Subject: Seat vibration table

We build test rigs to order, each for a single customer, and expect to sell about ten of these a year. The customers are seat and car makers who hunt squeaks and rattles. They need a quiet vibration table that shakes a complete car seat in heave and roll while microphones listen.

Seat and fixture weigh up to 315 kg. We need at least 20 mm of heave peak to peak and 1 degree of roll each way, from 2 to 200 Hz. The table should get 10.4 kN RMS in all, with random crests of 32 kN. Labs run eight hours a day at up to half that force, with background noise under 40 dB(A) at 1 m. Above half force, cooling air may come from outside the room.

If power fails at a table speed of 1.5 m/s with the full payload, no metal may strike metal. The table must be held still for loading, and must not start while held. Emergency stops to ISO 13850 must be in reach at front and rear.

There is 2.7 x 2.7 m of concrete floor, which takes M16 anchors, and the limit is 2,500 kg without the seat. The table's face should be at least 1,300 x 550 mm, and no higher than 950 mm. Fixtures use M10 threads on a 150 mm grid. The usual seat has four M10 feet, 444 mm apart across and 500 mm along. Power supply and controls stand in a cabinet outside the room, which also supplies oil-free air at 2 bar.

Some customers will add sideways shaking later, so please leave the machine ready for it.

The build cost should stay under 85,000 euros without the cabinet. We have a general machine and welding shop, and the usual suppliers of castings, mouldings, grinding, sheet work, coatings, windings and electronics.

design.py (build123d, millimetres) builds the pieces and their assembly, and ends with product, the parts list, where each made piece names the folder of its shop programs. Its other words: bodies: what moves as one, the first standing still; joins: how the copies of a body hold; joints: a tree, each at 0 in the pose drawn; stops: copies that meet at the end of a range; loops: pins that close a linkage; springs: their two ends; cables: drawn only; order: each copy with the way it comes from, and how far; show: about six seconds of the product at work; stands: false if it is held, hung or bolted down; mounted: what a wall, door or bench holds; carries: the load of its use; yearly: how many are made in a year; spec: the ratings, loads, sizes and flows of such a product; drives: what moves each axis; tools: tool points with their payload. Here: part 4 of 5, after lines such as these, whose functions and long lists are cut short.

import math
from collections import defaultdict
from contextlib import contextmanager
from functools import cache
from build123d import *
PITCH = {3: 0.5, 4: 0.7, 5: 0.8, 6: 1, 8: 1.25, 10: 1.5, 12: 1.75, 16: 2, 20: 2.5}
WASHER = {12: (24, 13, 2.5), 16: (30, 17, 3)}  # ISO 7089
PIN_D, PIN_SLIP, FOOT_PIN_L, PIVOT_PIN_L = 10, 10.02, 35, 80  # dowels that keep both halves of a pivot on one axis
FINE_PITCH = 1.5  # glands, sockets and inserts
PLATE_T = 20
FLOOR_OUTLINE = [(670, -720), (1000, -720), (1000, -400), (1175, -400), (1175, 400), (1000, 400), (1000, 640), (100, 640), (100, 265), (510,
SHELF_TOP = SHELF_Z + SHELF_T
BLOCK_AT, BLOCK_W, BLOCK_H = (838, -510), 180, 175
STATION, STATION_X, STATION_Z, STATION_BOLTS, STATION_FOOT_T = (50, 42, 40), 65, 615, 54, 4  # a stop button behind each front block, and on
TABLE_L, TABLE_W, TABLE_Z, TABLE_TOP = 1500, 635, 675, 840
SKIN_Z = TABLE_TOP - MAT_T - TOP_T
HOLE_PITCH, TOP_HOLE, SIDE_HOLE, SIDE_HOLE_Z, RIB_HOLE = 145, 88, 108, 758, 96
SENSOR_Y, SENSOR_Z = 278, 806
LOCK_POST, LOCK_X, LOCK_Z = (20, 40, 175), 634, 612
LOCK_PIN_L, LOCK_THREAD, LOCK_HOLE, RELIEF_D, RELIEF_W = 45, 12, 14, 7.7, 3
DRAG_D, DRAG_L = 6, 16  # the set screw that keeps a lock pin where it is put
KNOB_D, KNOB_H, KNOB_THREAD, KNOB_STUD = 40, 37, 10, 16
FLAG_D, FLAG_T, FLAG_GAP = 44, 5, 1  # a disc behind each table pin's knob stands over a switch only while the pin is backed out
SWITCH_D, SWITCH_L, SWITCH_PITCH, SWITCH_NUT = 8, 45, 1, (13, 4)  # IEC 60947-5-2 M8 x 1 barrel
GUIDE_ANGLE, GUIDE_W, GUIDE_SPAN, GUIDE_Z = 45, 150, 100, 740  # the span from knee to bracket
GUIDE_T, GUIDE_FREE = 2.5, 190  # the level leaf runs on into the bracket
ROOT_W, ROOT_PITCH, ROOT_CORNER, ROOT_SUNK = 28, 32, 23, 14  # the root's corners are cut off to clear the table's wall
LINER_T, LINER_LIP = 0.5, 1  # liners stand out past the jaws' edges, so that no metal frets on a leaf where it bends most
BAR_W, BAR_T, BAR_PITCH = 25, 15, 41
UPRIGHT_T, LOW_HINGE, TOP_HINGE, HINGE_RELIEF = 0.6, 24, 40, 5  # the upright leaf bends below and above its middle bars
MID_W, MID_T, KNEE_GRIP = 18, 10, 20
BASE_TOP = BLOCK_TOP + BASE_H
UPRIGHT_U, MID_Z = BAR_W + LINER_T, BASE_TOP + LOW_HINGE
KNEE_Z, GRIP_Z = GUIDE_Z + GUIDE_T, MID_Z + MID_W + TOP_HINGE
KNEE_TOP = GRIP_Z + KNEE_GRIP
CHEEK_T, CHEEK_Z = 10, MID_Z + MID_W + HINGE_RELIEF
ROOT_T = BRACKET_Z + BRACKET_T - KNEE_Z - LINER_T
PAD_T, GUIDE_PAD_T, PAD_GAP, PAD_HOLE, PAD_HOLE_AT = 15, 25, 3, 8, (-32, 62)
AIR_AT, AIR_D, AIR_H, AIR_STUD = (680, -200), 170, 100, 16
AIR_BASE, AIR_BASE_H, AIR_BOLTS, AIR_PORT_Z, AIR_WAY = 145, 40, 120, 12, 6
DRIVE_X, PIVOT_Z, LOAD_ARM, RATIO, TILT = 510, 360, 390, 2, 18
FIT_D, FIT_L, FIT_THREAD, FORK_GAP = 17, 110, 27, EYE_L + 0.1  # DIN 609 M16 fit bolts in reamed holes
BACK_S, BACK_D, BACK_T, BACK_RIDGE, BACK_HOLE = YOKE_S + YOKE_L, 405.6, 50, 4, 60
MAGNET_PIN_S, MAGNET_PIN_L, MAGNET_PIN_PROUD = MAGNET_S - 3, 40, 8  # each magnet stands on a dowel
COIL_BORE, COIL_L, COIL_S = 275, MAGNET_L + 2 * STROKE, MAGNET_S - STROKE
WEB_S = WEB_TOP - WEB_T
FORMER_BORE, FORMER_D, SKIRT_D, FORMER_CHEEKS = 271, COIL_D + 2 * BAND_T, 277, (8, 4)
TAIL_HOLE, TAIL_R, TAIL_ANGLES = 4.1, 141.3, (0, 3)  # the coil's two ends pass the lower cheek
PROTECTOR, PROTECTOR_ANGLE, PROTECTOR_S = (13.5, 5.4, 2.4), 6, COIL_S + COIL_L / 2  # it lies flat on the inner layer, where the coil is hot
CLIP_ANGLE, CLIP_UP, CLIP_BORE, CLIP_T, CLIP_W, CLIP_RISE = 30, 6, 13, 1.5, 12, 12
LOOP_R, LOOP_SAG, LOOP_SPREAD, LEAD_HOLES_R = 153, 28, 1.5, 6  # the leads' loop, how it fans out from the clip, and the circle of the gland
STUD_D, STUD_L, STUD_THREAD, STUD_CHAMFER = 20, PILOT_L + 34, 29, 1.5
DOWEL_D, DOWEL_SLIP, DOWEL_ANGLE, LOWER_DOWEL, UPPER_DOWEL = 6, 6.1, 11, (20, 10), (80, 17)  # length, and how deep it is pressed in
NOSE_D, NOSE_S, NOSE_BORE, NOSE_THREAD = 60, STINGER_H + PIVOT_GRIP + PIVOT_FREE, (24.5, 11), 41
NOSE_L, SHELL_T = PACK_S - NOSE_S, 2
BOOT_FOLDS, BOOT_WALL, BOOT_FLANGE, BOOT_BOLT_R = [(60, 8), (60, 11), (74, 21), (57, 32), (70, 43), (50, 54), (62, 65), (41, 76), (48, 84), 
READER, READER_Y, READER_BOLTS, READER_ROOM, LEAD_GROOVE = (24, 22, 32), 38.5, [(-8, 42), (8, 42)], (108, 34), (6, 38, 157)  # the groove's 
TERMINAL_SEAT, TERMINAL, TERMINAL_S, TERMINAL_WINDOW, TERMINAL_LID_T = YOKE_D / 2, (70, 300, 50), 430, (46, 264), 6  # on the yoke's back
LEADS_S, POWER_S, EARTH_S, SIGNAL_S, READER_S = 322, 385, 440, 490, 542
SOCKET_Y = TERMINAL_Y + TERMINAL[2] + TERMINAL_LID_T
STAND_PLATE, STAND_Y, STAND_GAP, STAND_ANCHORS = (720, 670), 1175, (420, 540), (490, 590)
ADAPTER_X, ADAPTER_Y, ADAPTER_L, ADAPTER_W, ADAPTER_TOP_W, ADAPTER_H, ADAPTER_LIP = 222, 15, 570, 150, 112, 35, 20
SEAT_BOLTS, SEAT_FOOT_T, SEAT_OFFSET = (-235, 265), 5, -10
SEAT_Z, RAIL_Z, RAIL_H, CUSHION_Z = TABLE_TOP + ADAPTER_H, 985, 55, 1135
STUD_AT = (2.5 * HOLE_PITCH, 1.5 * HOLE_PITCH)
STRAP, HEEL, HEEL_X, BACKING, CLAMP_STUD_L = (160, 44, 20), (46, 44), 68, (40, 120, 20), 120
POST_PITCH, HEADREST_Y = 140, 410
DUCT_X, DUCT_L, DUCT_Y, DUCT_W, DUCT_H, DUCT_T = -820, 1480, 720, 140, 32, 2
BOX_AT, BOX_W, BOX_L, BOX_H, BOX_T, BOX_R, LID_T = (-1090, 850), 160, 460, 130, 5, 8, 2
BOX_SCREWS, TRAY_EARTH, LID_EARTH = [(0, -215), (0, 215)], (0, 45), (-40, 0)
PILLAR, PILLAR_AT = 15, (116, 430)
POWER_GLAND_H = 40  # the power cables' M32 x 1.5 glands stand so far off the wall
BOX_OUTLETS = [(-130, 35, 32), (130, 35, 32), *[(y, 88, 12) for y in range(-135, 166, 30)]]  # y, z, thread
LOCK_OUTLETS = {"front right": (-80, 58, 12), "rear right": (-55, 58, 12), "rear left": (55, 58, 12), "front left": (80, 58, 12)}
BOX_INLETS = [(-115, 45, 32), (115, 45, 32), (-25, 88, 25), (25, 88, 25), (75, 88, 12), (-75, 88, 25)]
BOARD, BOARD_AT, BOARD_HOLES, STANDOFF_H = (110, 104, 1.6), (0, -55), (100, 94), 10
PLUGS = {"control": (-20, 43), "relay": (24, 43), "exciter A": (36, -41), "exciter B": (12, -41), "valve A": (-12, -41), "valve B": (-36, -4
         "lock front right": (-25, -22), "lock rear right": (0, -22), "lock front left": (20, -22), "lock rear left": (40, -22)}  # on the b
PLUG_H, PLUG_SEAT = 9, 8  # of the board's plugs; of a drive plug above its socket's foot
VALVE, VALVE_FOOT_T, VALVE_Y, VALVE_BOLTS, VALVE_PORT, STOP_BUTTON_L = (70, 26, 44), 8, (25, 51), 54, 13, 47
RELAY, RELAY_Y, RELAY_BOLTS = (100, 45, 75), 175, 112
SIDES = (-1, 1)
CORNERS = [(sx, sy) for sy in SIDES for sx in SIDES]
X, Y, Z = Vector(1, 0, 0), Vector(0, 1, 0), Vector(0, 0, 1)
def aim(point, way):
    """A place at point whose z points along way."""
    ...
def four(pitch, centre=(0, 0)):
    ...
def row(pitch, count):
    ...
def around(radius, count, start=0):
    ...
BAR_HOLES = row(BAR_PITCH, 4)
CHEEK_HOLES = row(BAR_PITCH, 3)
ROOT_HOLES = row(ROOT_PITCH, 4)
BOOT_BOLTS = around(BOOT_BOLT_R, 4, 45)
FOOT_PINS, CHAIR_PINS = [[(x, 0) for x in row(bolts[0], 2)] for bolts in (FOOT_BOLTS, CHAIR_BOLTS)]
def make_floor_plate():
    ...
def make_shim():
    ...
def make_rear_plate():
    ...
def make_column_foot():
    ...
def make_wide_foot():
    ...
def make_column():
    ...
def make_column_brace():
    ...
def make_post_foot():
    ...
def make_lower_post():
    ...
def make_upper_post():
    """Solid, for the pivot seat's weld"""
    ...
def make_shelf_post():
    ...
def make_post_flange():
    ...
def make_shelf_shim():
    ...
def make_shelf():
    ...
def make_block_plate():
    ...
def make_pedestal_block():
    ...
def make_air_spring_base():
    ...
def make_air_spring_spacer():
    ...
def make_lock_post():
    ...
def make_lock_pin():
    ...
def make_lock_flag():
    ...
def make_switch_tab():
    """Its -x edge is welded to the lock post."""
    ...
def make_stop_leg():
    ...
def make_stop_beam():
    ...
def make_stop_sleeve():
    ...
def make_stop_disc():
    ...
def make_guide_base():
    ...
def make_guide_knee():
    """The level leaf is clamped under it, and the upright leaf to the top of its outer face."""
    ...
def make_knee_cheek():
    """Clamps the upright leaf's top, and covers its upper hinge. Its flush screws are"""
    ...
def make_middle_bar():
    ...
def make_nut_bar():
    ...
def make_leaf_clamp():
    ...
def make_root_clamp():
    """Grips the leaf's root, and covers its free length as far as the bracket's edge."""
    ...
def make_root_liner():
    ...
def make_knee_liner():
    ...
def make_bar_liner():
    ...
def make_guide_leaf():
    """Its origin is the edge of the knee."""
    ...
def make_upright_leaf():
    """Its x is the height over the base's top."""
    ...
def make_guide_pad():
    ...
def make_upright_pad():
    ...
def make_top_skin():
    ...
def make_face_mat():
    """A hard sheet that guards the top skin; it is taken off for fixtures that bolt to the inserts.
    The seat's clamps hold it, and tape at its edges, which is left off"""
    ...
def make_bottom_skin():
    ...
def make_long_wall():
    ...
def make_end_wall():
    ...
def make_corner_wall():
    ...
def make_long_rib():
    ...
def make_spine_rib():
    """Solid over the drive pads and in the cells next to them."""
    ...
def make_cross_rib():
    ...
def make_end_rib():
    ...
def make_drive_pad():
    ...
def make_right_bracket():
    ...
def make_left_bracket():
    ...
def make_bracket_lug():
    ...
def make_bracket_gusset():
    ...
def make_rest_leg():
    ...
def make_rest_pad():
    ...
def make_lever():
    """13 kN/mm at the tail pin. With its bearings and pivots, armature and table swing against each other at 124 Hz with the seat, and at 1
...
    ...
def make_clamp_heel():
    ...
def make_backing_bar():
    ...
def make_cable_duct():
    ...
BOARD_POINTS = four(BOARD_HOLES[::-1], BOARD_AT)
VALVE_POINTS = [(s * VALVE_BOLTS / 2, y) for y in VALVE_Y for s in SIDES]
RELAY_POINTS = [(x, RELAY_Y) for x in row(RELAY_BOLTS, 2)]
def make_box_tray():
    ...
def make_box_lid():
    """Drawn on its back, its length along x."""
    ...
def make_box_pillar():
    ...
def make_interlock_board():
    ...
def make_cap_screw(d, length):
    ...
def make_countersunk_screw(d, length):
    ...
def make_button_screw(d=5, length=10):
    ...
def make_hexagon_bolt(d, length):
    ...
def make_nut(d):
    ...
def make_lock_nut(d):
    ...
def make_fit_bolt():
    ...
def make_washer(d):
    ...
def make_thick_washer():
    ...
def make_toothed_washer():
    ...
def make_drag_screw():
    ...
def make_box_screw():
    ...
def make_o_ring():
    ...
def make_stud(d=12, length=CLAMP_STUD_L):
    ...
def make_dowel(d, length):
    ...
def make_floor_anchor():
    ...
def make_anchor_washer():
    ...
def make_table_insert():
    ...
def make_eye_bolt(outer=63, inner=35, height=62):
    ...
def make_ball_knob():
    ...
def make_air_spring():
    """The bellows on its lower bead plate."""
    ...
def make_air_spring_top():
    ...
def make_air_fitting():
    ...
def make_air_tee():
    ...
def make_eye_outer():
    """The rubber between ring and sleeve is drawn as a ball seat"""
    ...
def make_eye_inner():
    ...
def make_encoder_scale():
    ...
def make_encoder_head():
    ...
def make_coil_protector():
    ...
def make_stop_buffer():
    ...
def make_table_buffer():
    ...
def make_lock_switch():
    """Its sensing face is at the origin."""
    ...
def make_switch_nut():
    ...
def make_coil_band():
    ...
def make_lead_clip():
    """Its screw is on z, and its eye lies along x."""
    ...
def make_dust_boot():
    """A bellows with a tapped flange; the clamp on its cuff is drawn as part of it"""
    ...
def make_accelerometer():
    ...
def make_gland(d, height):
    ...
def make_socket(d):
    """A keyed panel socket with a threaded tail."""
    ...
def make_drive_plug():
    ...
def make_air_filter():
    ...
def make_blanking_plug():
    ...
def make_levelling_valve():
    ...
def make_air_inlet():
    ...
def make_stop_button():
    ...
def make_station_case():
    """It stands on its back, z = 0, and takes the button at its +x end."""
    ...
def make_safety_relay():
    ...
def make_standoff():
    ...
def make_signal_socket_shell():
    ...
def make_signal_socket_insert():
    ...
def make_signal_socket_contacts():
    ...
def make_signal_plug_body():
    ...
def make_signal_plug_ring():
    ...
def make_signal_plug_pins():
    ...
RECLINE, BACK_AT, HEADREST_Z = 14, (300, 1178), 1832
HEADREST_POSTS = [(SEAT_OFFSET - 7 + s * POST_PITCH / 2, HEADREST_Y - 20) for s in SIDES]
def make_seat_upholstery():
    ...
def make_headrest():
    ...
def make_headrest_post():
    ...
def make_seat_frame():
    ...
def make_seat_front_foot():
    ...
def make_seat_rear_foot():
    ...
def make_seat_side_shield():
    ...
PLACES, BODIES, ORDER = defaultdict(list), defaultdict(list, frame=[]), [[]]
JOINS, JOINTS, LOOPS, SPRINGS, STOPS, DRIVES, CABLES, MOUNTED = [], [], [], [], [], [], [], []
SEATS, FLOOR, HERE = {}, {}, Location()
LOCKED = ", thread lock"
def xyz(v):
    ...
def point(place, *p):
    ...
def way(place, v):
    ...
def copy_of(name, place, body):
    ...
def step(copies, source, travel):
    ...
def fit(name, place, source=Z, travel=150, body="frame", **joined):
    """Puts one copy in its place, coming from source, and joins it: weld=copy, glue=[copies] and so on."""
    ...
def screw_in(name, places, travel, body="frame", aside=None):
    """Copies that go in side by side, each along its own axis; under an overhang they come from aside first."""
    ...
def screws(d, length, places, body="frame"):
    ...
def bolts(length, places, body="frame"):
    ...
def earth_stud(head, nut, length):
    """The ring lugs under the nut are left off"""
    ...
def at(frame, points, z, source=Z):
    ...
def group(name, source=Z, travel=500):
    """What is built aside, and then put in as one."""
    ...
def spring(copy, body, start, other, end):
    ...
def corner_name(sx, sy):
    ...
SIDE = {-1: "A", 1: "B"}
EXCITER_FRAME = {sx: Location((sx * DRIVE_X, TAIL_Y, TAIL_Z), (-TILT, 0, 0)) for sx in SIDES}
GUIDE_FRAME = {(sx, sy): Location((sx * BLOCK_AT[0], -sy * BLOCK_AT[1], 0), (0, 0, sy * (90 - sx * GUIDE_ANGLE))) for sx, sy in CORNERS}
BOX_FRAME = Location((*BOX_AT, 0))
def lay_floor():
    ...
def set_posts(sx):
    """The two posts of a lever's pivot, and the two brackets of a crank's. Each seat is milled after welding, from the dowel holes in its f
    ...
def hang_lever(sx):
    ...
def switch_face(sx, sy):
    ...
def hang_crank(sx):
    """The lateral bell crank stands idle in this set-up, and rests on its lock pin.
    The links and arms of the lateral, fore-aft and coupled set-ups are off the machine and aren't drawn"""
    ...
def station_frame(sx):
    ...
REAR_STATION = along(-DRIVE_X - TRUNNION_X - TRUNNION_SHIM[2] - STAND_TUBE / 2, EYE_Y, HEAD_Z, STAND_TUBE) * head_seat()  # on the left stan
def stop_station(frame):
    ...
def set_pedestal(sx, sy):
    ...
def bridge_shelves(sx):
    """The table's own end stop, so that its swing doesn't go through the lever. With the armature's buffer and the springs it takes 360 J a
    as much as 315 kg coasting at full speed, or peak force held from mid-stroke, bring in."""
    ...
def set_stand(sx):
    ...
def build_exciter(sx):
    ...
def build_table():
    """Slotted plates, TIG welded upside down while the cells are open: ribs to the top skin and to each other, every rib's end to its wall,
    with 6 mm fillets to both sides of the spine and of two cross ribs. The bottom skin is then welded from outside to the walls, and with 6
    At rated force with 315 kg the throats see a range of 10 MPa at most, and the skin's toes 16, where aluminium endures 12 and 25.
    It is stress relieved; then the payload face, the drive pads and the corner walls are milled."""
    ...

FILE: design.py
def fold_guide(sx, sy):
    """A level and an upright leaf, joined by a knee: stiff along the fold only. The knee tilts on the upright leaf's upper hinge, so the thick
    level leaf bends as a plain cantilever. With 315 kg, full roll and rated force (2.75 kN a guide) neither leaf sees more than +-345 MPa,
    where polished strip between liners endures 560."""
    frame = GUIDE_FRAME[sx, sy]
    out, rows = way(frame, X), [(0, v) for v in BAR_HOLES]
    side = lambda u, z: frame * Location(Plane((u, 0, z), x_dir=Z, z_dir=X))
    level = lambda u, z: frame * Location((u, 0, z))
    low, gap, middle, grip, skin = BASE_TOP - BAR_W / 2, BASE_TOP + LOW_HINGE / 2, MID_Z + MID_W / 2, GRIP_Z + KNEE_GRIP / 2, UPRIGHT_U + UPRIGHT_T
    with group(f"upright leaf {corner_name(sx, sy)}", out, 200):
        upright = fit("Upright leaf", side(UPRIGHT_U, BASE_TOP))
        fit("Upright pad", side(UPRIGHT_U - PAD_T, gap), -out, glue=upright)
        fit("Upright pad", side(skin, gap), out, glue=upright)
        for u, source in ((BAR_W, -out), (skin, out)):
            fit("Bar liner", side(u, middle), source)
            fit("Knee liner", side(u, grip - LINER_LIP / 2), source)
        fit("Nut bar", side(BAR_W - MID_T, middle), -out)
        fit("Middle bar", side(skin + LINER_T, middle), out)
        bolts(20, at(side(skin + LINER_T, middle), rows, MID_T))
    fit("Leaf clamp", side(skin, low), out)
    bolts(30, at(side(skin, low), rows, BAR_T))
    cheek, root = side(skin + LINER_T, grip), -GUIDE_FREE - ROOT_W / 2
    fit("Root liner", level(root, GUIDE_Z - LINER_T), body="table")
    with group(f"guide leaf {corner_name(sx, sy)}", Z, 200):
        leaf = fit("Guide leaf", level(0, GUIDE_Z))
        pad = fit("Guide pad", level(-GUIDE_SPAN / 2, KNEE_Z + GUIDE_PAD_T * (sx * sy > 0)) * Rotation(180 * (sx * sy > 0), 0, 0), glue=leaf)
        fit("Nut bar", level(MID_W / 2, GUIDE_Z - MID_T), -Z)
        fit("Guide knee", level(0, KNEE_Z))
        bolts(50, at(level(MID_W / 2, KNEE_TOP), rows, 0))
    fit("Knee cheek", cheek, out)
    screw_in("Countersunk screw M8x25" + LOCKED, at(cheek, [(0, v) for v in CHEEK_HOLES], CHEEK_T - 0.04), 40)
    fit("Root liner", level(root, KNEE_Z), body="table")
    fit("Root clamp", level(root, KNEE_Z + LINER_T), body="table")
    screws(12, 35, at(level(root, KNEE_Z + LINER_T), [(0, v) for v in ROOT_HOLES], ROOT_T - ROOT_SUNK), "table")
    spring(leaf, "frame", point(frame, MID_W / 2, 0, GUIDE_Z + GUIDE_T / 2), "table", point(frame, root, 0, GUIDE_Z + GUIDE_T / 2))
    spring(pad, "frame", point(frame, -PAD_GAP, 0, KNEE_Z + GUIDE_PAD_T / 2), "table", point(frame, PAD_GAP - GUIDE_SPAN, 0, KNEE_Z + GUIDE_PAD_T / 2))  # glued to the leaf, it bends with it


def clamp_seat():
    for sx in SIDES:
        fit("Seat adapter", Location((sx * ADAPTER_X, ADAPTER_Y, TABLE_TOP), (0, 0, 90)), body="table")
    for sx, sy in CORNERS:
        stud, deck = Location((sx * STUD_AT[0], sy * STUD_AT[1], 0)), TABLE_TOP + ADAPTER_LIP
        bar = copy_of("Backing bar", stud * Location((0, 0, SKIN_Z - BACKING[2])), "table")
        ORDER[-1].append({"put": [bar], "path": [[0, 0, SIDE_HOLE_Z - SKIN_Z + BACKING[2] / 2], [0, sy * 300, 0]]})  # through the wall's hole
        screw_in("Clamp stud", [stud * Location((0, 0, SKIN_Z - BACKING[2] + CLAMP_STUD_L))], 60, "table")
        with group(f"strap {corner_name(sx, sy)}", Z, 120):
            strap = fit("Clamp strap", stud * Location((0, 0, deck)), body="table")
            fit("Clamp heel", stud * Location((sx * HEEL_X, 0, TABLE_TOP)), -Z, body="table", weld=strap)
        fit("Washer M12", stud * Location((0, 0, deck + STRAP[2])), travel=70, body="table")
        screw_in("Lock nut M12", [stud * Location((0, 0, deck + STRAP[2] + WASHER[12][2]))], 70, "table")
    parts = [("Seat upholstery", HERE), ("Seat frame", HERE), ("Seat side shield", Location((SEAT_OFFSET + 257.5, 0, 0))), ("Headrest", Location((SEAT_OFFSET - 7, HEADREST_Y - 20, HEADREST_Z)))]
    parts += [("Headrest post", Location((x, y, HEADREST_Z + 40))) for x, y in HEADREST_POSTS]
    parts += [(name, Location((sx * ADAPTER_X, y, SEAT_Z))) for sx in SIDES for name, y in zip(("Seat front foot", "Seat rear foot"), SEAT_BOLTS)]
    step([copy_of(name, place, "table") for name, place in parts], Z, 400)
    for y in SEAT_BOLTS:
        screw_in("Cap screw M10x25" + LOCKED, at(HERE, [(sx * ADAPTER_X, y) for sx in SIDES], SEAT_Z + SEAT_FOOT_T), 75, "table", [y * Y])


def build_box():
    frame = BOX_FRAME
    with group("junction box", travel=300):
        tray = fit("Box tray", frame)
        for x, y in four(PILLAR_AT):
            fit("Box pillar", frame * Location((x, y, BOX_T)), weld=tray)
        screw_in("Board standoff", at(frame, BOARD_POINTS, BOX_T), 150)
        fit("Interlock board", frame * Location((*BOARD_AT, BOX_T + STANDOFF_H), (0, 0, 90)))
        screws(3, 6, at(frame, BOARD_POINTS, BOX_T + STANDOFF_H + BOARD[2]))
        valves = [fit("Levelling valve", frame * Location((0, y, BOX_T))) for y in VALVE_Y]
        fit("Safety relay", frame * Location((0, RELAY_Y, BOX_T)))
        screws(4, 12, at(frame, VALVE_POINTS + RELAY_POINTS, BOX_T + VALVE_FOOT_T))
        JOINS.append([fit("Blanking plug", frame * Location((-VALVE_PORT, VALVE_Y[0], BOX_T + VALVE[2]))), valves[0], "press"])  # this valve is fed through the other; the port's collet grips the plug
        earth_stud(frame * aim((-BOX_W / 2, *TRAY_EARTH), -X), frame * aim((BOX_T - BOX_W / 2, *TRAY_EARTH), X), 20)
        for y, z, d in [*BOX_OUTLETS, *LOCK_OUTLETS.values()]:
            screw_in(f"Cable gland M{d}", [frame * aim((BOX_W / 2, y, z), X)], 40)
        for (y, z, d), name in zip(BOX_INLETS, ("Drive socket", "Drive socket", "Control socket", "Sensor socket", "Air inlet", "Pendant socket")):
            screw_in(name, [frame * aim((-BOX_W / 2, y, z), -X)], 40)
    # The plugs of the two amplifiers' cables; these cables, and the others to the cabinet, are left off
    screw_in("Drive plug", [frame * aim((-BOX_W / 2 - PLUG_SEAT, y, z), -X) for y, z, _ in BOX_INLETS[:2]], 40)
    MOUNTED.extend([tray, *screw_in("Box screw", at(frame, BOX_SCREWS, BOX_T), 150)])
    with group("box lid", Z, 200):
        fit("Box lid", frame * Location(Plane((0, 0, BOX_H + LID_T), x_dir=Y, z_dir=-Z)))
        earth_stud(frame * aim((*LID_EARTH, BOX_H + LID_T), Z), frame * aim((*LID_EARTH, BOX_H), -Z), 16)
    screw_in("Button screw M5x10" + LOCKED, at(frame, four(PILLAR_AT), BOX_H + LID_T), 20)


lay_floor()
for sx in SIDES:
    set_posts(sx)
    hang_crank(sx)
    hang_lever(sx)
for sx in SIDES:
    set_stand(sx)
    build_exciter(sx)
stop_station(REAR_STATION)
for sx, sy in CORNERS:
    set_pedestal(sx, sy)
for sx in SIDES:
    bridge_shelves(sx)
build_table()
for sx, sy in CORNERS:
    fold_guide(sx, sy)
build_box()
clamp_seat()


# ================================================================ cables and air tubes
# The amplifiers and the controller stand in a cabinet outside the room; all leads end at the junction box.
# Rails:   drive A, drive B   one amplifier each, fused and current-limited in the cabinet: 250 V peak, 52 A RMS, 160 A peak;
#                             Drive sockets and plugs (630 V, 80 A RMS), rubber cable H07BN4-F 3G16 (3 x 16 mm2, 90 C)
#          24 V, 1 A          from the cabinet by the Control socket, fused on the Interlock board
#          IEPE, 4 mA         from the controller's four inputs by the Sensor socket
#          air, 2 bar         by the Air inlet, 30 l/min
# Drive coils        amplifier A or B > box > power cable > plug and socket on the terminal lid > gland > four silicone leads (180 C) that follow the stroke,
#                    two of 6 mm2 in parallel for each pole
# Earth              the third core of each power cable and the leads from the sockets to the studs, 16 mm2;
#                    each yoke, the box's tray and its lid have a locked stud of their own, and each armature a lead
# Stroke encoders    24 V and a 0 to 10 V output > signal cable > board > Control socket, for levelling. The board trips at 23 mm either way, and on a broken lead
# Lock switches      24 V and a PNP output each > board; it trips unless all four table pins are backed out
# Accelerometers     one lead each > Sensor socket; the controller reads the axis that is being run, here the upright one
# Levelling valves   24 V and a set point from the board; each feeds the two air springs of its side, and holds them in a stop
# Stop circuit       Both contacts of each stop button (three stations, the operator's pendant on the Pendant socket) go to an input of the
#                    Safety relay, which finds cross faults. A fifth input takes the board's relay, which is fed through both coil protectors and both low-air switches,
#                    and drops on a trip. A trip also opens the amplifiers' enable line within 1 ms, so that no drive pushes into the buffers.
#                    The instant outputs make the amplifiers ramp down; 0.5 s later the others drop two contactors in series in each drive rail, in the cabinet,
#                    whose break contacts short the coils as a brake (4 N s/mm), as they do when the mains fail. The stop holds until the pendant's reset
#                    is pressed and let go, with the contactors' feedback closed. All outputs leave by the Control socket. A coasting table ends in the buffers.
# Cooling            none up to half force. Above that the upper Air filter comes off, and a blower outside the room draws 30 l/s by a 50 mm hose:
#                    in by the lower filter, along both faces of the coil and out by the upper tail. The hoses are off in this set-up.
POWER_D, SIGNAL_D, AIR_TUBE_D, COIL_LEAD_D, LEAD_D, THIN_D, EARTH_D, BEND = 23, 6, 6, 5, 4, 2.5, 7, 4.2  # bend radius in diameters
EARTH = "#7fa81e rubber"
LANE_X, LANE_PITCH, REAR_LANE_Y, DROP_Y = 885, 14, 1680, 55
GLAND_Z = BOX_OUTLETS[-1][1]
OUTLET = dict(zip(("stop A", "front left", "rear left", "air A", "front right", "rear right", "air B", "signal B", "signal A", "stop B", "rear stop"), (y for y, z, d in BOX_OUTLETS[2:])))
DUCT_LANE = {name: DUCT_Y + k * LANE_PITCH for k, name in enumerate(("power B", "front right", "rear right", "air B", "signal B"))} | {name: DUCT_Y - (k + 1.5) * LANE_PITCH for k, name in enumerate(("stop B", "lock rear right", "lock front right"))}


def lay(d, finish, route, body="frame", moving=0):
    """A cable along the corners of route, each one rounded; its first points, so many as moving, ride on body."""
    corners = [Vector(p) for p in route]
    legs = [(b - a).normalized() for a, b in zip(corners, corners[1:])]
    stations = [(corners[0], legs[0])]
    for corner, before, after in zip(corners[1:], legs, legs[1:]):
        reach = BEND * d * math.tan(math.radians(before.get_angle(after) / 2))
        stations += [(corner - before * reach, before), (corner + after * reach, after)] if reach > 0.5 else [(corner, before)]
    stations.append((corners[-1], legs[-1]))
    CABLES.append({"d": d, "finish": finish, "through": [[body if k < moving else "frame", xyz(p), xyz(v)] for k, (p, v) in enumerate(stations)]})


def inside(frame, *points):
    return [point(frame, *p) for p in points]


def into_plug(name, z=GLAND_Z):
    """Down from z into one of the board's keyed plugs."""
    x, y = BOARD_AT[0] - PLUGS[name][1], BOARD_AT[1] + PLUGS[name][0]
    return inside(BOX_FRAME, (x, y, z), (x, y, BOX_T + STANDOFF_H + BOARD[2] + PLUG_H))


def into_relay(k, z):
    """From above, at z, into the safety relay's terminals, counted along x."""
    x = row(RELAY[0] / 6, 6)[k]
    return inside(BOX_FRAME, (x, RELAY_Y - 40, z), (x, RELAY_Y, z), (x, RELAY_Y, BOX_T + RELAY[2]))


def inlet_tail(k, further=0):
    y, z, _ = BOX_INLETS[k]
    return point(BOX_FRAME, 16 - BOX_W / 2 + further, y, z)


def homeward(name, sx, x, d, y, z, clear, deck=0):
    """From the lane at x, on the floor or a deck above it, to the box's gland at y, z: the right side comes through the duct."""
    mouth, y = BOX_AT[0] + BOX_W / 2, BOX_AT[1] + y
    if sx < 0:
        return [(x, y, z)]
    lane, over = DUCT_LANE[name], POWER_D + 10 + d / 2  # at the duct's ends the thin leads cross over the power cable
    crossing = [(DUCT_X - 45, (lane + DUCT_Y) / 2, over)] if lane < DUCT_Y else []
    return [(x, lane, over if deck else d / 2), (DUCT_X + DUCT_L + 60, lane, d / 2), (DUCT_X - 3 * d, lane, d / 2), *crossing, (mouth + clear, y, z)]


def off_plate(x, d):
    edge = max(y for _, y in FLOOR_OUTLINE)
    return [(x, edge + d, PLATE_T + d / 2)]


def wire_exciter(sx):
    frame, name = EXCITER_FRAME[sx], SIDE[sx]
    x, rim = sx * DRIVE_X, SOCKET_Y
    (y, z, _), lane = BOX_OUTLETS[sx < 0], sx * (LANE_X + 2 * LANE_PITCH - 8)
    start = inside(frame, (0, rim + 80, POWER_S), (0, rim + 165, POWER_S))
    floor = [(x, REAR_LANE_Y, POWER_D / 2), (lane, REAR_LANE_Y, POWER_D / 2)]
    if sx < 0:  # it swings out over the stand's plate, to meet its gland square
        wide = BOX_AT[0] + BOX_W / 2 + POWER_GLAND_H + BEND * POWER_D
        home = [(lane, REAR_LANE_Y - 300, POWER_D / 2), (lane, REAR_LANE_Y - 420, z), (wide, REAR_LANE_Y - 560, z), (wide, BOX_AT[1] + y, z)]
    else:
        home = homeward("power " + name, sx, lane, POWER_D, y, z, POWER_GLAND_H + 20)
    lay(POWER_D, "black rubber", [*start, *floor, *home, point(BOX_FRAME, 40, y, z), inlet_tail(sx < 0, 24), inlet_tail(sx < 0)])
    y, lane = OUTLET["signal " + name], sx * (LANE_X + 4 * LANE_PITCH)
    start = inside(frame, (0, rim + 42, SIGNAL_S), (0, rim + 140, SIGNAL_S))
    floor = [(x, REAR_LANE_Y + 30, SIGNAL_D / 2), (lane, REAR_LANE_Y + 30, SIGNAL_D / 2), *([(lane, REAR_LANE_Y - 400, SIGNAL_D / 2), (lane, BOX_AT[1] + y + 60, GLAND_Z)] if sx < 0 else [])]
    home = homeward("signal " + name, sx, lane, SIGNAL_D, y, GLAND_Z, 50)
    lay(SIGNAL_D, "grey rubber", [*start, *floor, *home, point(BOX_FRAME, 40, y, GLAND_Z), *into_plug("exciter " + name, GLAND_Z - 22)])


def wire_coil(sx):
    """The armature's leads pass its clip, and follow the stroke in a loop along the yoke's wall, from there to the gland.
    Two leads are crimped to each of the coil's tails in one sleeve, and both into one contact of the socket. The sleeves are left off"""
    frame, arm = EXCITER_FRAME[sx], "armature " + SIDE[sx]
    polar = lambda radius, angle, s: (*around(radius, 1, angle)[0], s)
    eye_r, eye_s, tails = (SKIRT_D + CLIP_BORE) / 2 + CLIP_T, WEB_S + CLIP_UP + CLIP_RISE, SOCKET_Y - 18
    clip = lambda r, s: [polar(eye_r + r + 1, CLIP_ANGLE + turn, eye_s + s) for turn in (-7, 7)]
    loop = lambda r, s, x, z: [polar(LOOP_R + r + 4, 54, eye_s - LOOP_SAG + LOOP_SPREAD * s), polar(LOOP_R + r, 74, LEADS_S + LOOP_SPREAD * s), (x, LOOP_R + r, LEADS_S + z)]
    hole_x, hole_z = around(LEAD_HOLES_R, 1, 30)[0]
    for angle, layer in zip(TAIL_ANGLES, SIDES):
        for side in SIDES:
            r, s, x, z = side * COIL_LEAD_D / 2, layer * COIL_LEAD_D / 2 - 0.3, side * hole_x, layer * hole_z
            held = [polar(TAIL_R, angle, COIL_S - FORMER_CHEEKS[0]), polar(TAIL_R + 3 + r, angle + 2, eye_s + s), *clip(r, s)]
            beside = [(x, tails + 1 - z, LEADS_S + z), (r, tails + 2 - s, POWER_S - 16)]
            lay(COIL_LEAD_D, "red rubber", inside(frame, *held, *loop(r, s, x, z), *beside), arm, 7)
    angle, s = PROTECTOR_ANGLE, COIL_LEAD_D
    potted = [polar((COIL_BORE - THIN_D) / 2, angle, level) for level in (PROTECTOR_S - PROTECTOR[0] / 2, COIL_S - THIN_D)]
    held = [*potted, polar(TAIL_R + 2, angle + 1, eye_s + s + 2), *clip(0, s)]
    beside = [(0, tails - 8, LEADS_S + LEAD_HOLES_R), (18, tails - 8, POWER_S), (18, tails - 8, EARTH_S), (0, tails, SIGNAL_S - 8)]
    lay(THIN_D, "white rubber", inside(frame, *held, *loop(0, s + 1, 0, LEAD_HOLES_R), *beside), arm, 9)  # the protector's two cores, in one sheath
    stud = (0, TERMINAL_SEAT + 4, EARTH_S - 5)
    beside = [(0, tails + 9, LEADS_S - LEAD_HOLES_R), (0, tails + 9, LEADS_S + 24), (-20, tails + 8, POWER_S - 16), (-19, TERMINAL_SEAT + 17, POWER_S + 16), stud]
    lay(COIL_LEAD_D, EARTH, inside(frame, polar(SKIRT_D / 2 + 4, CLIP_ANGLE + 1, WEB_S + CLIP_UP), *loop(0, -8, 0, -LEAD_HOLES_R), *beside), arm, 1)
    lay(EARTH_D, EARTH, inside(frame, (0, tails + 2, POWER_S + 16), (0, tails + 2, EARTH_S), (0, TERMINAL_SEAT + 7, EARTH_S)))
    _, start, end = LEAD_GROOVE
    lay(LEAD_D, "black rubber", inside(frame, (0, start + 4, BACK_S + 2), (0, end - 2, BACK_S + 3), (0, end - 2, READER_S), (0, tails + 2, READER_S), (0, tails, SIGNAL_S + 8)))


def wire_station(sx):
    name, x, z = "stop " + SIDE[sx], sx * (LANE_X + 2 * LANE_PITCH + 3), SHELF_TOP + 100
    start = inside(station_frame(sx), *[(-STATION[0] / 2 - more, 0, STATION[2] / 2) for more in (0, 30)])
    y, down = OUTLET[name], [(start[1][0], BLOCK_AT[1] + BLOCK_W, z), (x, -2 * DROP_Y, z), (x, -1.5 * DROP_Y, PLATE_T + SIGNAL_D / 2)]
    rise = [(x, BOX_AT[1] + y - 15, GLAND_Z)] if sx < 0 else []
    home = [(x - 30, BOX_AT[1] + y, GLAND_Z)] if sx < 0 else homeward(name, sx, x, SIGNAL_D, y, GLAND_Z, 50, PLATE_T)
    lay(SIGNAL_D, "yellow rubber", [*start, *down, *off_plate(x, SIGNAL_D), *rise, *home, point(BOX_FRAME, 45, y, GLAND_Z), *into_relay(5 * (sx < 0), BOX_H - 14)[sx > 0:]])


def wire_rear_station():
    """Down behind the stand's leg, over the two cables on the floor, and along beside them to the box."""
    x, lane, y = REAR_STATION.position.X, BOX_AT[0] + BOX_W / 2 + 50, OUTLET["rear stop"]
    behind, over = STAND_Y + STAND_PLATE[1] / 2 - 10, POWER_D + 10 + SIGNAL_D / 2
    start = inside(REAR_STATION, (-STATION[0] / 2, 0, STATION[2] / 2), (-140, 0, STATION[2] / 2))
    floor = [(x, behind, over), (lane, behind, over), (lane, behind - 200, SIGNAL_D / 2)]
    home = [(lane, BOX_AT[1] + y + 60, GLAND_Z), (lane, BOX_AT[1] + y, GLAND_Z), point(BOX_FRAME, 45, y, GLAND_Z)]
    lay(SIGNAL_D, "yellow rubber", [*start, *floor, *home, *into_relay(1, BOX_H - 10)[1:]])


def wire_accelerometer(sx, sy):
    name, tip = corner_name(sx, sy), TABLE_L / 2 + 22
    x, y = sx * (LANE_X + (sy < 0) * LANE_PITCH * (-sx)), OUTLET[name]
    hanging = [(sx * tip, sy * SENSOR_Y, SENSOR_Z), (sx * (tip + 30), sy * SENSOR_Y, SENSOR_Z), (sx * (tip + 30), sy * 3 * DROP_Y, SHELF_TOP + 200), (sx * (tip + 30), sy * DROP_Y, SHELF_TOP + 170), (x, sy * DROP_Y, SHELF_TOP + 220), (x, sy * DROP_Y, PLATE_T + LEAD_D / 2)]
    rise = [(x, BOX_AT[1] + y - 50, GLAND_Z)] if sx < 0 else []
    route = [*hanging, *off_plate(x, LEAD_D), *rise, *homeward(name, sx, x, LEAD_D, y, GLAND_Z, 45, PLATE_T), point(BOX_FRAME, 45, y, GLAND_Z), inlet_tail(3, 30), inlet_tail(3)]
    lay(LEAD_D, "white rubber", route, "table", 3)


def wire_lock(sx, sy):
    """Over the shelf, behind the block, and down between the two pedestals."""
    name, (y, z, _) = "lock " + corner_name(sx, sy), LOCK_OUTLETS[corner_name(sx, sy)]
    tail, x, deck = switch_face(sx, sy) - SWITCH_L * Z, sx * (LANE_X - LANE_PITCH * (1 - sy / 2)), SHELF_TOP + LEAD_D / 2
    behind, drop = tail.Y - sy * LOCK_POST[1], sy * 1.5 * DROP_Y
    down = [tail, (tail.X, tail.Y, deck), (tail.X, behind, deck), (x, behind, deck), (x, drop, deck), (x, drop, PLATE_T + LEAD_D / 2), *off_plate(x, LEAD_D)]
    rise = [(x, BOX_AT[1] + y - 50, z)] if sx < 0 else []
    lay(LEAD_D, "black rubber", [*down, *rise, *homeward(name, sx, x, LEAD_D, y, z, 45, PLATE_T), point(BOX_FRAME, 50, y, z), *into_plug(name, z)])


def pipe_air(sx):
    name, z, tee = "air " + SIDE[sx], SHELF_TOP + AIR_PORT_Z, AIR_AT[0] + AIR_BASE / 2 + 20
    lay(AIR_TUBE_D, "blue plastic", [(sx * x, y, z) for x, y in ((tee - 12, AIR_AT[1]), (tee + 32, AIR_AT[1]), (tee + 32, AIR_AT[1] / 2), (tee, 0), (tee, -AIR_AT[1] - 8))])
    x, y, drop, valve = sx * (LANE_X + 3 * LANE_PITCH + 8), OUTLET[name], 55 - AIR_AT[1], VALVE_Y[sx > 0]
    rise = [(x, BOX_AT[1] + y - 60, GLAND_Z)] if sx < 0 else []
    down = [(sx * tee, 8 - AIR_AT[1], z), (sx * tee, drop, z), (x, drop, z), (x, drop, PLATE_T + AIR_TUBE_D / 2), *off_plate(x, AIR_TUBE_D), *rise]
    home = [*homeward(name, sx, x, AIR_TUBE_D, y, GLAND_Z, 50, PLATE_T), *inside(BOX_FRAME, (52, y, GLAND_Z), (VALVE_PORT, valve, GLAND_Z), (VALVE_PORT, valve, BOX_T + VALVE[2] - 10))]
    lay(AIR_TUBE_D, "blue plastic", down + home)
    lay(LEAD_D, "black rubber", [*inside(BOX_FRAME, (0, valve, BOX_T + VALVE[2]), (0, valve, GLAND_Z - 18)), *into_plug("valve " + SIDE[sx], GLAND_Z - 18)])


for sx in SIDES:
    wire_exciter(sx)
    wire_coil(sx)
    wire_station(sx)
    pipe_air(sx)
for sx, sy in CORNERS:
    wire_accelerometer(sx, sy)
    wire_lock(sx, sy)
wire_rear_station()
lay(AIR_TUBE_D, "blue plastic", [inlet_tail(4, -10), inlet_tail(4, 14), *inside(BOX_FRAME, (-VALVE_PORT, VALVE_Y[1], GLAND_Z), (-VALVE_PORT, VALVE_Y[1], BOX_T + VALVE[2] - 10))])
stud = BOX_T - BOX_W / 2 + 9
for y, z, _ in BOX_INLETS[:2]:
    s = math.copysign(1, y)
    y -= s * (POWER_D + EARTH_D) / 2
    lay(EARTH_D, EARTH, inside(BOX_FRAME, (16 - BOX_W / 2, y, z), (-30, y, z), (-32, s * 24, z + 12), (stud, s * 3, TRAY_EARTH[1])))
lay(EARTH_D, EARTH, inside(BOX_FRAME, (stud, TRAY_EARTH[0], TRAY_EARTH[1] + 3), (*LID_EARTH, 70), (*LID_EARTH, BOX_H - 14)))
lay(SIGNAL_D, "grey rubber", [inlet_tail(2), inlet_tail(2, 16), *into_plug("control")])
lay(SIGNAL_D, "grey rubber", [*into_plug("relay", BOX_H - 14)[::-1], *into_relay(3, BOX_H - 14)])
for k, inlet in enumerate((5, 2)):
    y = BOX_INLETS[inlet][0]
    lay(SIGNAL_D, "grey rubber", [inlet_tail(inlet), point(BOX_FRAME, -36 + 12 * k, y, GLAND_Z), point(BOX_FRAME, -30 + 18 * k, y + 60, BOX_H - 18), *into_relay(2 * k + 2, BOX_H - 18)])


def copies(name, piece):
    return [place * piece for place in PLACES[name]]


if __name__ == "__main__":
    assembly = Compound(children=[
        *copies("Floor plate", make_floor_plate()),  # Floor plate
        *copies("Rear plate", make_rear_plate()),  # Rear plate
        *copies("Seat adapter", make_seat_adapter()),  # Seat adapter
        *copies("Cable duct", make_cable_duct()),  # Cable duct
        *copies("Column foot", make_column_foot()),  # Column foot
        *copies("Post foot", make_post_foot()),  # Post foot
        *copies("Wide foot", make_wide_foot()),  # Wide foot
        *copies("Column", make_column()),  # Column
        *copies("Column brace", make_column_brace()),  # Column brace
        *copies("Lower post", make_lower_post()),  # Lower post
        *copies("Upper post", make_upper_post()),  # Upper post
        *copies("Shelf post", make_shelf_post()),  # Shelf post
        *copies("Shelf shim", make_shelf_shim()),  # Shelf shim
        *copies("Post flange", make_post_flange()),  # Post flange
        *copies("Shelf", make_shelf()),  # Shelf
        *copies("Air spring base", make_air_spring_base()),  # Air spring base
        *copies("Lock post", make_lock_post()),  # Lock post
        *copies("Switch tab", make_switch_tab()),  # Switch tab
        *copies("Stop leg", make_stop_leg()),  # Stop leg
        *copies("Stop beam", make_stop_beam()),  # Stop beam
        *copies("Stop sleeve", make_stop_sleeve()),  # Stop sleeve
        *copies("Stop disc", make_stop_disc()),  # Stop disc
        *copies("Crank foot", make_crank_foot()),  # Crank foot
        *copies("Crank upright", make_crank_upright()),  # Crank upright
        *copies("Crank gusset", make_crank_gusset()),  # Crank gusset
        *copies("Crank lip", make_crank_lip()),  # Crank lip
        *copies("Pivot seat", make_pivot_seat()),  # Pivot seat
        *copies("Yoke", make_yoke()),  # Yoke
        *copies("Trunnion", make_trunnion()),  # Trunnion
        *copies("Air tail", make_air_tail()),  # Air tail
        *copies("Terminal frame", make_terminal_frame()),  # Terminal frame
        *copies("Terminal lid", make_terminal_lid()),  # Terminal lid
        *copies("Back plate", make_back_plate()),  # Back plate
        *copies("Stand plate", make_stand_plate()),  # Stand plate
        *copies("Front leg", make_front_leg()),  # Front leg
        *copies("Rear leg", make_rear_leg()),  # Rear leg
        *copies("Stand head", make_stand_head()),  # Stand head
        *copies("Clamp strap", make_clamp_strap()),  # Clamp strap
        *copies("Clamp heel", make_clamp_heel()),  # Clamp heel
        *copies("Pivot block", make_pivot_block()),  # Pivot block
        *copies("Pivot clamp", make_pivot_clamp()),  # Pivot clamp
        *copies("Centre pole", make_centre_pole()),  # Centre pole
        *copies("Shorting sleeve", make_shorting_sleeve()),  # Shorting sleeve
        *copies("Backing bar", make_backing_bar()),  # Backing bar
        *copies("Shim", make_shim()),  # Shim
        *copies("Trunnion shim", make_trunnion_shim()),  # Trunnion shim
        *copies("Lock pin", make_lock_pin()),  # Lock pin
        *copies("Lock flag", make_lock_flag()),  # Lock flag
        *copies("Stinger fork", make_stinger_fork()),  # Stinger fork
        *copies("Armature nose", make_armature_nose()),  # Armature nose
        *copies("Block plate", make_block_plate()),  # Block plate
        *copies("Pedestal block", make_pedestal_block()),  # Pedestal block
        *copies("Guide base", make_guide_base()),  # Guide base
        *copies("Guide knee", make_guide_knee()),  # Guide knee
        *copies("Knee cheek", make_knee_cheek()),  # Knee cheek
        *copies("Middle bar", make_middle_bar()),  # Middle bar
        *copies("Nut bar", make_nut_bar()),  # Nut bar
        *copies("Leaf clamp", make_leaf_clamp()),  # Leaf clamp
        *copies("Root clamp", make_root_clamp()),  # Root clamp

        *copies("Root liner", make_root_liner()),  # Root liner
        *copies("Knee liner", make_knee_liner()),  # Knee liner
        *copies("Bar liner", make_bar_liner()),  # Bar liner
        *copies("Right bracket", make_right_bracket()),  # Right bracket
        *copies("Left bracket", make_left_bracket()),  # Left bracket
        *copies("Bracket lug", make_bracket_lug()),  # Bracket lug
        *copies("Bracket gusset", make_bracket_gusset()),  # Bracket gusset
        *copies("Rest leg", make_rest_leg()),  # Rest leg
        *copies("Lever", make_lever()),  # Lever
        *copies("Nose plate", make_nose_plate()),  # Nose plate
        *copies("Bell crank", make_bell_crank()),  # Bell crank
        *copies("Drive link", make_drive_link()),  # Drive link
        *copies("Blade angle", make_blade_angle()),  # Blade angle
        *copies("Spacer ring", make_spacer_ring()),  # Spacer ring
        *copies("Upper ring", make_upper_ring()),  # Upper ring
        *copies("Armature shaft", make_armature_shaft()),  # Armature shaft
        *copies("Hub spacer", make_hub_spacer()),  # Hub spacer
        *copies("Stop collar", make_stop_collar()),  # Stop collar
        *copies("Hub cap", make_hub_cap()),  # Hub cap
        *copies("Armature web", make_armature_web()),  # Armature web
        *copies("Top skin", make_top_skin()),  # Top skin
        *copies("Bottom skin", make_bottom_skin()),  # Bottom skin
        *copies("Long wall", make_long_wall()),  # Long wall
        *copies("End wall", make_end_wall()),  # End wall
        *copies("Corner wall", make_corner_wall()),  # Corner wall
        *copies("Long rib", make_long_rib()),  # Long rib
        *copies("Spine rib", make_spine_rib()),  # Spine rib
        *copies("Cross rib", make_cross_rib()),  # Cross rib
        *copies("End rib", make_end_rib()),  # End rib
        *copies("Drive pad", make_drive_pad()),  # Drive pad
        *copies("Air spring spacer", make_air_spring_spacer()),  # Air spring spacer
        *copies("Lower ring", make_lower_ring()),  # Lower ring
        *copies("Box pillar", make_box_pillar()),  # Box pillar
        *copies("Exciter cap", make_exciter_cap()),  # Exciter cap
        *copies("Exciter bowl", make_exciter_bowl()),  # Exciter bowl
        *copies("Box tray", make_box_tray()),  # Box tray
        *copies("Box lid", make_box_lid()),  # Box lid
        *copies("Coil former", make_coil_former()),  # Coil former
        *copies("Pivot leaf", make_pivot_leaf()),  # Pivot leaf
        *copies("Drive blade", make_drive_blade()),  # Drive blade
        *copies("Stinger leaf", make_stinger_leaf()),  # Stinger leaf
        *copies("Guide leaf", make_guide_leaf()),  # Guide leaf
        *copies("Upright leaf", make_upright_leaf()),  # Upright leaf
        *copies("Spider", make_spider()),  # Spider
        *copies("Spider core", make_spider_core()),  # Spider core
        *copies("Rim shim", make_rim_shim()),  # Rim shim
        *copies("Hub shim", make_hub_shim()),  # Hub shim
        *copies("Drive coil", make_drive_coil()),  # Drive coil
        *copies("Guide pad", make_guide_pad()),  # Guide pad
        *copies("Upright pad", make_upright_pad()),  # Upright pad
        *copies("Rest pad", make_rest_pad()),  # Rest pad
        *copies("Face mat", make_face_mat()),  # Face mat
        *copies("Interlock board", make_interlock_board()),  # Interlock board
        *copies("Nut M16", make_nut(16)),  # Nut M16
        *copies("Hexagon bolt M12x35, thread lock", make_hexagon_bolt(12, 35)),  # Hexagon bolt M12x35, thread lock
        *copies("Cap screw M12x45, thread lock", make_cap_screw(12, 45)),  # Cap screw M12x45, thread lock
        *copies("Cap screw M6x25, thread lock", make_cap_screw(6, 25)),  # Cap screw M6x25, thread lock
        *copies("Cap screw M12x70, thread lock", make_cap_screw(12, 70)),  # Cap screw M12x70, thread lock
        *copies("Dowel 6x20", make_dowel(DOWEL_D, 20)),  # Dowel 6x20
        *copies("Dowel 6x40", make_dowel(DOWEL_D, MAGNET_PIN_L)),  # Dowel 6x40
        *copies("Dowel 6x80", make_dowel(DOWEL_D, 80)),  # Dowel 6x80
        *copies("Countersunk screw M8x25, thread lock", make_countersunk_screw(8, 25)),  # Countersunk screw M8x25, thread lock
        *copies("Cap screw M10x140, thread lock", make_cap_screw(10, 140)),  # Cap screw M10x140, thread lock
        *copies("Button screw M5x10, thread lock", make_button_screw()),  # Button screw M5x10, thread lock
        *copies("Washer M16", make_washer(16)),  # Washer M16
        *copies("Thick washer", make_thick_washer()),  # Thick washer
        *copies("Toothed washer", make_toothed_washer()),  # Toothed washer
        *copies("Lock nut M6", make_lock_nut(6)),  # Lock nut M6
        *copies("Dowel 10x35", make_dowel(PIN_D, FOOT_PIN_L)),  # Dowel 10x35
        *copies("Dowel 10x80", make_dowel(PIN_D, PIVOT_PIN_L)),  # Dowel 10x80
        *copies("Cap screw M8x60, thread lock", make_cap_screw(8, 60)),  # Cap screw M8x60, thread lock
        *copies("Cap screw M10x45, thread lock", make_cap_screw(10, 45)),  # Cap screw M10x45, thread lock
        *copies("Cap screw M12x150, thread lock", make_cap_screw(12, 150)),  # Cap screw M12x150, thread lock
        *copies("Cap screw M8x45, thread lock", make_cap_screw(8, 45)),  # Cap screw M8x45, thread lock
        *copies("Cap screw M10x25, thread lock", make_cap_screw(10, 25)),  # Cap screw M10x25, thread lock
        *copies("Cap screw M10x30, thread lock", make_cap_screw(10, 30)),  # Cap screw M10x30, thread lock
        *copies("Cap screw M10x35, thread lock", make_cap_screw(10, 35)),  # Cap screw M10x35, thread lock
        *copies("Nut M10", make_nut(10)),  # Nut M10
        *copies("Cap screw M12x100, thread lock", make_cap_screw(12, 100)),  # Cap screw M12x100, thread lock
        *copies("Hexagon bolt M10x30, thread lock", make_hexagon_bolt(10, 30)),  # Hexagon bolt M10x30, thread lock
        *copies("Cap screw M3x6, thread lock", make_cap_screw(3, 6)),  # Cap screw M3x6, thread lock
        *copies("Cap screw M4x12, thread lock", make_cap_screw(4, 12)),  # Cap screw M4x12, thread lock
        *copies("Cap screw M6x16", make_cap_screw(6, 16)),  # Cap screw M6x16
        *copies("Cap screw M6x20", make_cap_screw(6, 20)),  # Cap screw M6x20
        *copies("Cap screw M4x25, thread lock", make_cap_screw(4, 25)),  # Cap screw M4x25, thread lock
        *copies("Cap screw M5x65, thread lock", make_cap_screw(5, 65)),  # Cap screw M5x65, thread lock
        *copies("Cap screw M6x12, thread lock", make_cap_screw(6, 12)),  # Cap screw M6x12, thread lock
        *copies("Cap screw M12x35, thread lock", make_cap_screw(12, 35)),  # Cap screw M12x35, thread lock
        *copies("Cap screw M12x40, thread lock", make_cap_screw(12, 40)),  # Cap screw M12x40, thread lock
        *copies("Cap screw M12x50, thread lock", make_cap_screw(12, 50)),  # Cap screw M12x50, thread lock
        *copies("Cap screw M12x60, thread lock", make_cap_screw(12, 60)),  # Cap screw M12x60, thread lock
        *copies("Cap screw M16x120, thread lock", make_cap_screw(16, 120)),  # Cap screw M16x120, thread lock
        *copies("Cap screw M16x160, thread lock", make_cap_screw(16, 160)),  # Cap screw M16x160, thread lock
        *copies("Cap screw M12x180, thread lock", make_cap_screw(12, 180)),  # Cap screw M12x180, thread lock
        *copies("Hexagon bolt M10x20, thread lock", make_hexagon_bolt(10, 20)),  # Hexagon bolt M10x20, thread lock
        *copies("Hexagon bolt M10x50, thread lock", make_hexagon_bolt(10, 50)),  # Hexagon bolt M10x50, thread lock
        *copies("Countersunk screw M12x40, thread lock", make_countersunk_screw(12, 40)),  # Countersunk screw M12x40, thread lock
        *copies("Washer M12", make_washer(12)),  # Washer M12
        *copies("Lock nut M12", make_lock_nut(12)),  # Lock nut M12
        *copies("Clamp stud", make_stud()),  # Clamp stud
        *copies("O-ring", make_o_ring()),  # O-ring
        *copies("Fit bolt, thread lock", make_fit_bolt()),  # Fit bolt, thread lock
        *copies("Drag screw, thread lock", make_drag_screw()),  # Drag screw, thread lock
        *copies("Box screw", make_box_screw()),  # Box screw
        *copies("Blanking plug", make_blanking_plug()),  # Blanking plug
        *copies("Air filter", make_air_filter()),  # Air filter
        *copies("Drive plug", make_drive_plug()),  # Drive plug
        *copies("Signal socket shell", make_signal_socket_shell()),  # Signal socket shell
        *copies("Signal socket insert", make_signal_socket_insert()),  # Signal socket insert
        *copies("Signal socket contacts", make_signal_socket_contacts()),  # Signal socket contacts
        *copies("Signal plug body", make_signal_plug_body()),  # Signal plug body
        *copies("Signal plug ring", make_signal_plug_ring()),  # Signal plug ring
        *copies("Signal plug pins", make_signal_plug_pins()),  # Signal plug pins
        *copies("Floor anchor", make_floor_anchor()),  # Floor anchor
        *copies("Anchor washer", make_anchor_washer()),  # Anchor washer
        *copies("Table insert", make_table_insert()),  # Table insert
        *copies("Lifting eye", make_eye_bolt()),  # Lifting eye
        *copies("Ball knob, thread lock", make_ball_knob()),  # Ball knob, thread lock
        *copies("Air spring", make_air_spring()),  # Air spring
        *copies("Air spring top", make_air_spring_top()),  # Air spring top
        *copies("Air fitting", make_air_fitting()),  # Air fitting
        *copies("Air tee", make_air_tee()),  # Air tee
        *copies("Air inlet", make_air_inlet()),  # Air inlet
        *copies("Levelling valve", make_levelling_valve()),  # Levelling valve
        *copies("Lever bearing outer ring", make_eye_outer()),  # Lever bearing outer ring
        *copies("Lever bearing inner sleeve", make_eye_inner()),  # Lever bearing inner sleeve
        *copies("Magnet", make_magnet()),  # Magnet
        *copies("Stop buffer", make_stop_buffer()),  # Stop buffer
        *copies("Table buffer", make_table_buffer()),  # Table buffer
        *copies("Lock switch", make_lock_switch()),  # Lock switch
        *copies("Lock switch nut", make_switch_nut()),  # Lock switch nut
        *copies("Dust boot", make_dust_boot()),  # Dust boot
        *copies("Coil band", make_coil_band()),  # Coil band
        *copies("Coil protector", make_coil_protector()),  # Coil protector
        *copies("Lead clip", make_lead_clip()),  # Lead clip
        *copies("Safety relay", make_safety_relay()),  # Safety relay
        *copies("Stroke encoder head", make_encoder_head()),  # Stroke encoder head
        *copies("Stroke encoder scale", make_encoder_scale()),  # Stroke encoder scale
        *copies("Accelerometer", make_accelerometer()),  # Accelerometer
        *copies("Cable gland M12", make_gland(12, 22)),  # Cable gland M12
        *copies("Cable gland M32", make_gland(32, POWER_GLAND_H)),  # Cable gland M32
        *copies("Lead gland M25", make_gland(25, 16)),  # Lead gland M25
        *copies("Drive socket", make_socket(32)),  # Drive socket
        *copies("Control socket", make_socket(25)),  # Control socket
        *copies("Sensor socket", make_socket(25)),  # Sensor socket
        *copies("Pendant socket", make_socket(25)),  # Pendant socket
        *copies("Stop station case", make_station_case()),  # Stop station case
        *copies("Stop station button", make_stop_button()),  # Stop station button
        *copies("Board standoff", make_standoff()),  # Board standoff
        *copies("Seat upholstery", make_seat_upholstery()),  # Seat upholstery
        *copies("Headrest", make_headrest()),  # Headrest
        *copies("Headrest post", make_headrest_post()),  # Headrest post
        *copies("Seat frame", make_seat_frame()),  # Seat frame
        *copies("Seat side shield", make_seat_side_shield()),  # Seat side shield
        *copies("Seat front foot", make_seat_front_foot()),  # Seat front foot
        *copies("Seat rear foot", make_seat_rear_foot()),  # Seat rear foot
    ])

STEEL, ALLOY, SHEET, LEAF = "mild steel S235", "aluminium 6061-T6", "aluminium 5052-H32", "stainless spring steel 301"
BLACK, GREY, BLUE = "#232325 paint", "#48484a paint", "#25377e paint"
MADE = [  # material, finish, pieces
    (STEEL, GREY, ["Floor plate", "Rear plate", "Seat adapter", "Cable duct"]),
    (STEEL, BLACK, ["Column foot", "Post foot", "Wide foot", "Column", "Column brace", "Lower post", "Upper post", "Shelf post", "Post flange", "Shelf", "Air spring base", "Lock post", "Switch tab", "Stop leg", "Stop beam", "Stop sleeve", "Crank foot", "Crank upright", "Crank gusset", "Crank lip",
                    "Pivot seat", "Yoke", "Trunnion", "Air tail", "Back plate", "Stand plate", "Front leg", "Rear leg", "Stand head"]),
    ("structural steel S355", BLUE, ["Clamp strap", "Clamp heel"]),
    (STEEL, "zinc steel", ["Pivot block", "Nut bar", "Centre pole", "Backing bar", "Trunnion shim"]),
    ("galvanised steel DX51D", "#77786a paint", ["Shim"]),
    ("galvanised steel DX51D", "zinc steel", ["Shelf shim"]),
    (STEEL, "blackened steel", ["Lock flag"]),
    ("alloy steel 42CrMo4", "blackened steel", ["Lock pin", "Pivot clamp", "Hub cap"]),
    ("aluminium 7075-T6", "aluminium", ["Stinger fork", "Armature nose"]),
    (ALLOY, "aluminium", ["Block plate", "Pedestal block", "Guide base", "Guide knee", "Knee cheek", "Middle bar", "Leaf clamp", "Root clamp", "Right bracket", "Left bracket", "Bracket lug", "Bracket gusset", "Rest leg", "Lever", "Nose plate", "Bell crank",
                          "Drive link", "Blade angle", "Spacer ring", "Upper ring", "Armature shaft", "Hub spacer", "Stop collar", "Armature web"]),
    (ALLOY, "#74756f paint", ["Top skin", "Bottom skin", "Long wall", "End wall", "Corner wall", "Long rib", "Spine rib", "Cross rib", "End rib", "Drive pad"]),
    (ALLOY, BLACK, ["Air spring spacer", "Stop disc", "Lower ring", "Terminal frame", "Terminal lid", "Box pillar"]),
    (SHEET, BLACK, ["Exciter cap", "Exciter bowl", "Box tray", "Box lid"]),
    ("filament-wound GRP", "#8a6a3a plastic", ["Coil former"]),
    ("phenolic laminate", "#8a6a3a plastic", ["Root liner", "Knee liner", "Bar liner"]),
    (LEAF, "stainless steel", ["Pivot leaf", "Drive blade", "Stinger leaf", "Spider"]),
    (SHEET, "aluminium", ["Rim shim", "Hub shim"]),
    ("spring steel", "blackened steel", ["Guide leaf", "Upright leaf"]),
    ("copper", "copper", ["Drive coil", "Shorting sleeve"]),
    ("foam", "#2f4a84 plastic", ["Guide pad", "Upright pad"]),
    ("rubber NR", "black rubber", ["Rest pad"]),
    ("phenolic laminate", "#fbe093 plastic", ["Face mat"]),
    ("FR4", "green", ["Interlock board"]),
    ("rubber NBR", "black rubber", ["Spider core"]),
]


def thread(male, d, z0, z1, pitch=None, x=0, y=0):
    return {"male": male, "d": d, "pitch": pitch or PITCH[d], "from": [x, y, z0], "to": [x, y, z1]}


def bought(name, material, finish, grams, *threads, **more):
    return {"bought": name, "material": material, "finish": finish, "grams": grams, **({"threads": list(threads)} if threads else {}), **more}


BEARING = "laminated elastomer spherical bearing 17 x 60 x 46, 20 kN, 50 kN static, 150 kN/mm, no play"
SWITCH = "inductive proximity switch M8 x 1 x 45, flush, 2 mm, PNP NO, 24 V, with its lead and two nuts"
ENCODER = "inductive linear encoder with sleeve scale, 50 mm, absolute, 24 V"
SOCKET = "circular connector M12 A, 5 pins, panel, front mount, 60 V, 4 A"
PLUG = "circular cable plug M12 A, 5 pins, straight, 60 V, 4 A"
SEAT = "car front seat, the specimen"
STOP_STATION = "emergency stop station, die-cast case, latching mushroom, 2 NC, 24 V 3 A"
BELLOWS = "single-convolution air spring 170 x 100, stroke 65, 8 bar, hollow M16 stud"
PIECES = {name: {"folder": name.lower().replace(" ", "_"), "material": material, "finish": finish} for material, finish, names in MADE for name in names}
for name in ("Upright leaf", "Spider"):
    PIECES[name]["flexible"] = True
PIECES["Lock pin"]["threads"] = [thread(True, LOCK_THREAD, 0, -LOCK_PIN_L), thread(True, KNOB_THREAD, KNOB_STUD, RELIEF_W)]
PIECES["Lock post"]["threads"] = [{"male": False, "d": LOCK_THREAD, "pitch": PITCH[LOCK_THREAD], "from": [-LOCK_POST[0] / 2, 0, LOCK_Z - SHELF_TOP], "to": [LOCK_POST[0] / 2, 0, LOCK_Z - SHELF_TOP]}]
PIECES["Lock flag"]["threads"] = [thread(False, LOCK_THREAD, 0, FLAG_T)]
PIECES["Backing bar"]["threads"] = [thread(False, 12, 0, BACKING[2])]
PIECES["Armature shaft"]["threads"] = [thread(True, STUD_D, -STUD_L, STUD_THREAD - STUD_L)]
PIECES["Armature nose"]["threads"] = [thread(False, STUD_D, NOSE_L - NOSE_BORE[1], NOSE_L - NOSE_THREAD)]
for name in PLACES:
    for kind, standard in (("Cap screw", "ISO4762"), ("Countersunk screw", "ISO10642"), ("Button screw", "ISO7380"), ("Hexagon bolt", "ISO4017"), ("Nut", "ISO4032"), ("Lock nut", "ISO7040"), ("Washer", "ISO7089"), ("Dowel", "ISO2338")):
        if name.startswith(kind + " ") and name not in PIECES:
            PIECES[name] = {"bought": standard + name.removeprefix(kind).removesuffix(LOCKED)}
PIECES |= {
    "Clamp stud": {"bought": "ROD M12x120", "finish": "blackened steel"},
    "O-ring": {"bought": "ORING 18x2.5"},
    "Thick washer": bought("heavy washer DIN 7349 17 x 40 x 6", "steel", "zinc steel", 48),
    "Toothed washer": bought("toothed lock washer DIN 6797 A 6.4", "spring steel", "zinc steel", 0.3),
    "Fit bolt" + LOCKED: bought("hexagon fit bolt DIN 609 M16 x 110, shank 17 k6, 10.9", "steel", "blackened steel", 225, thread(True, 16, FIT_THREAD - FIT_L, -FIT_L)),
    "Drag screw" + LOCKED: bought("set screw M6 x 16 with nylon tip", "steel", "blackened steel", 3, thread(True, DRAG_D, 0, 2 - DRAG_L)),
    "Box screw": bought("concrete screw 6 x 40", "steel", "zinc steel", 4),
    "Blanking plug": bought("blanking plug for a 6 mm push-in port", "PBT", "black plastic", 1),
    "Air filter": bought("clamp-on foam air filter 80 x 90 for a 50 mm tube, with its clamp", "PP", "black plastic", 110),
    "Dust boot": bought("bellows boot CR 120 to 60, 55 to 150 long, with tapped steel flange and cuff clamp", "rubber CR", "black rubber", 420, *[thread(False, 5, 0, BOOT_FLANGE[1], x=x, y=y) for x, y in BOOT_BOLTS]),
    "Stop buffer": bought("cellular polyurethane buffer ring 112 x 62 x 40, 22 kN and 185 J at 20 mm", "polyurethane foam", "#d9b44a plastic", 165),
    "Table buffer": bought("polyurethane buffer ring 100 x 46 x 25, 92 Shore A, 58 kN and 200 J at 7 mm", "polyurethane rubber", "black rubber", 190),
    "Lock switch": bought(SWITCH, "brass", "nickel", 12, thread(True, SWITCH_D, 0, -SWITCH_L, SWITCH_PITCH)),
    "Lock switch nut": bought(SWITCH, "brass", "nickel", 3, thread(False, SWITCH_D, 0, SWITCH_NUT[1], SWITCH_PITCH)),
    "Coil band": bought("glass banding tape 0.2 thick, wet with class H epoxy", "glass fabric", "#c9b27a plastic", 70),
    "Lead clip": bought("silicone-cushioned P-clip 13 mm for M4", "stainless steel", "stainless steel", 6),
    "Drive plug": bought("keyed circular power plug M34, 2 poles and earth, 630 V 80 A, contacts 10 to 16 mm2, cable 18 to 25 mm", "brass", "nickel", 240, thread(False, 34, 0, 12, FINE_PITCH)),
    "Signal socket shell": bought(SOCKET, "brass, nickel plated", "nickel", 18, thread(True, 16, -15, 0, FINE_PITCH), thread(False, 12, -5, 4, 1)),
    "Signal socket insert": bought(SOCKET, "pa66", "black plastic", 2),
    "Signal socket contacts": bought(SOCKET, "brass, gold plated", "gold", 0.96),
    "Signal plug body": bought(PLUG, "pa66", "black plastic", 8.9),
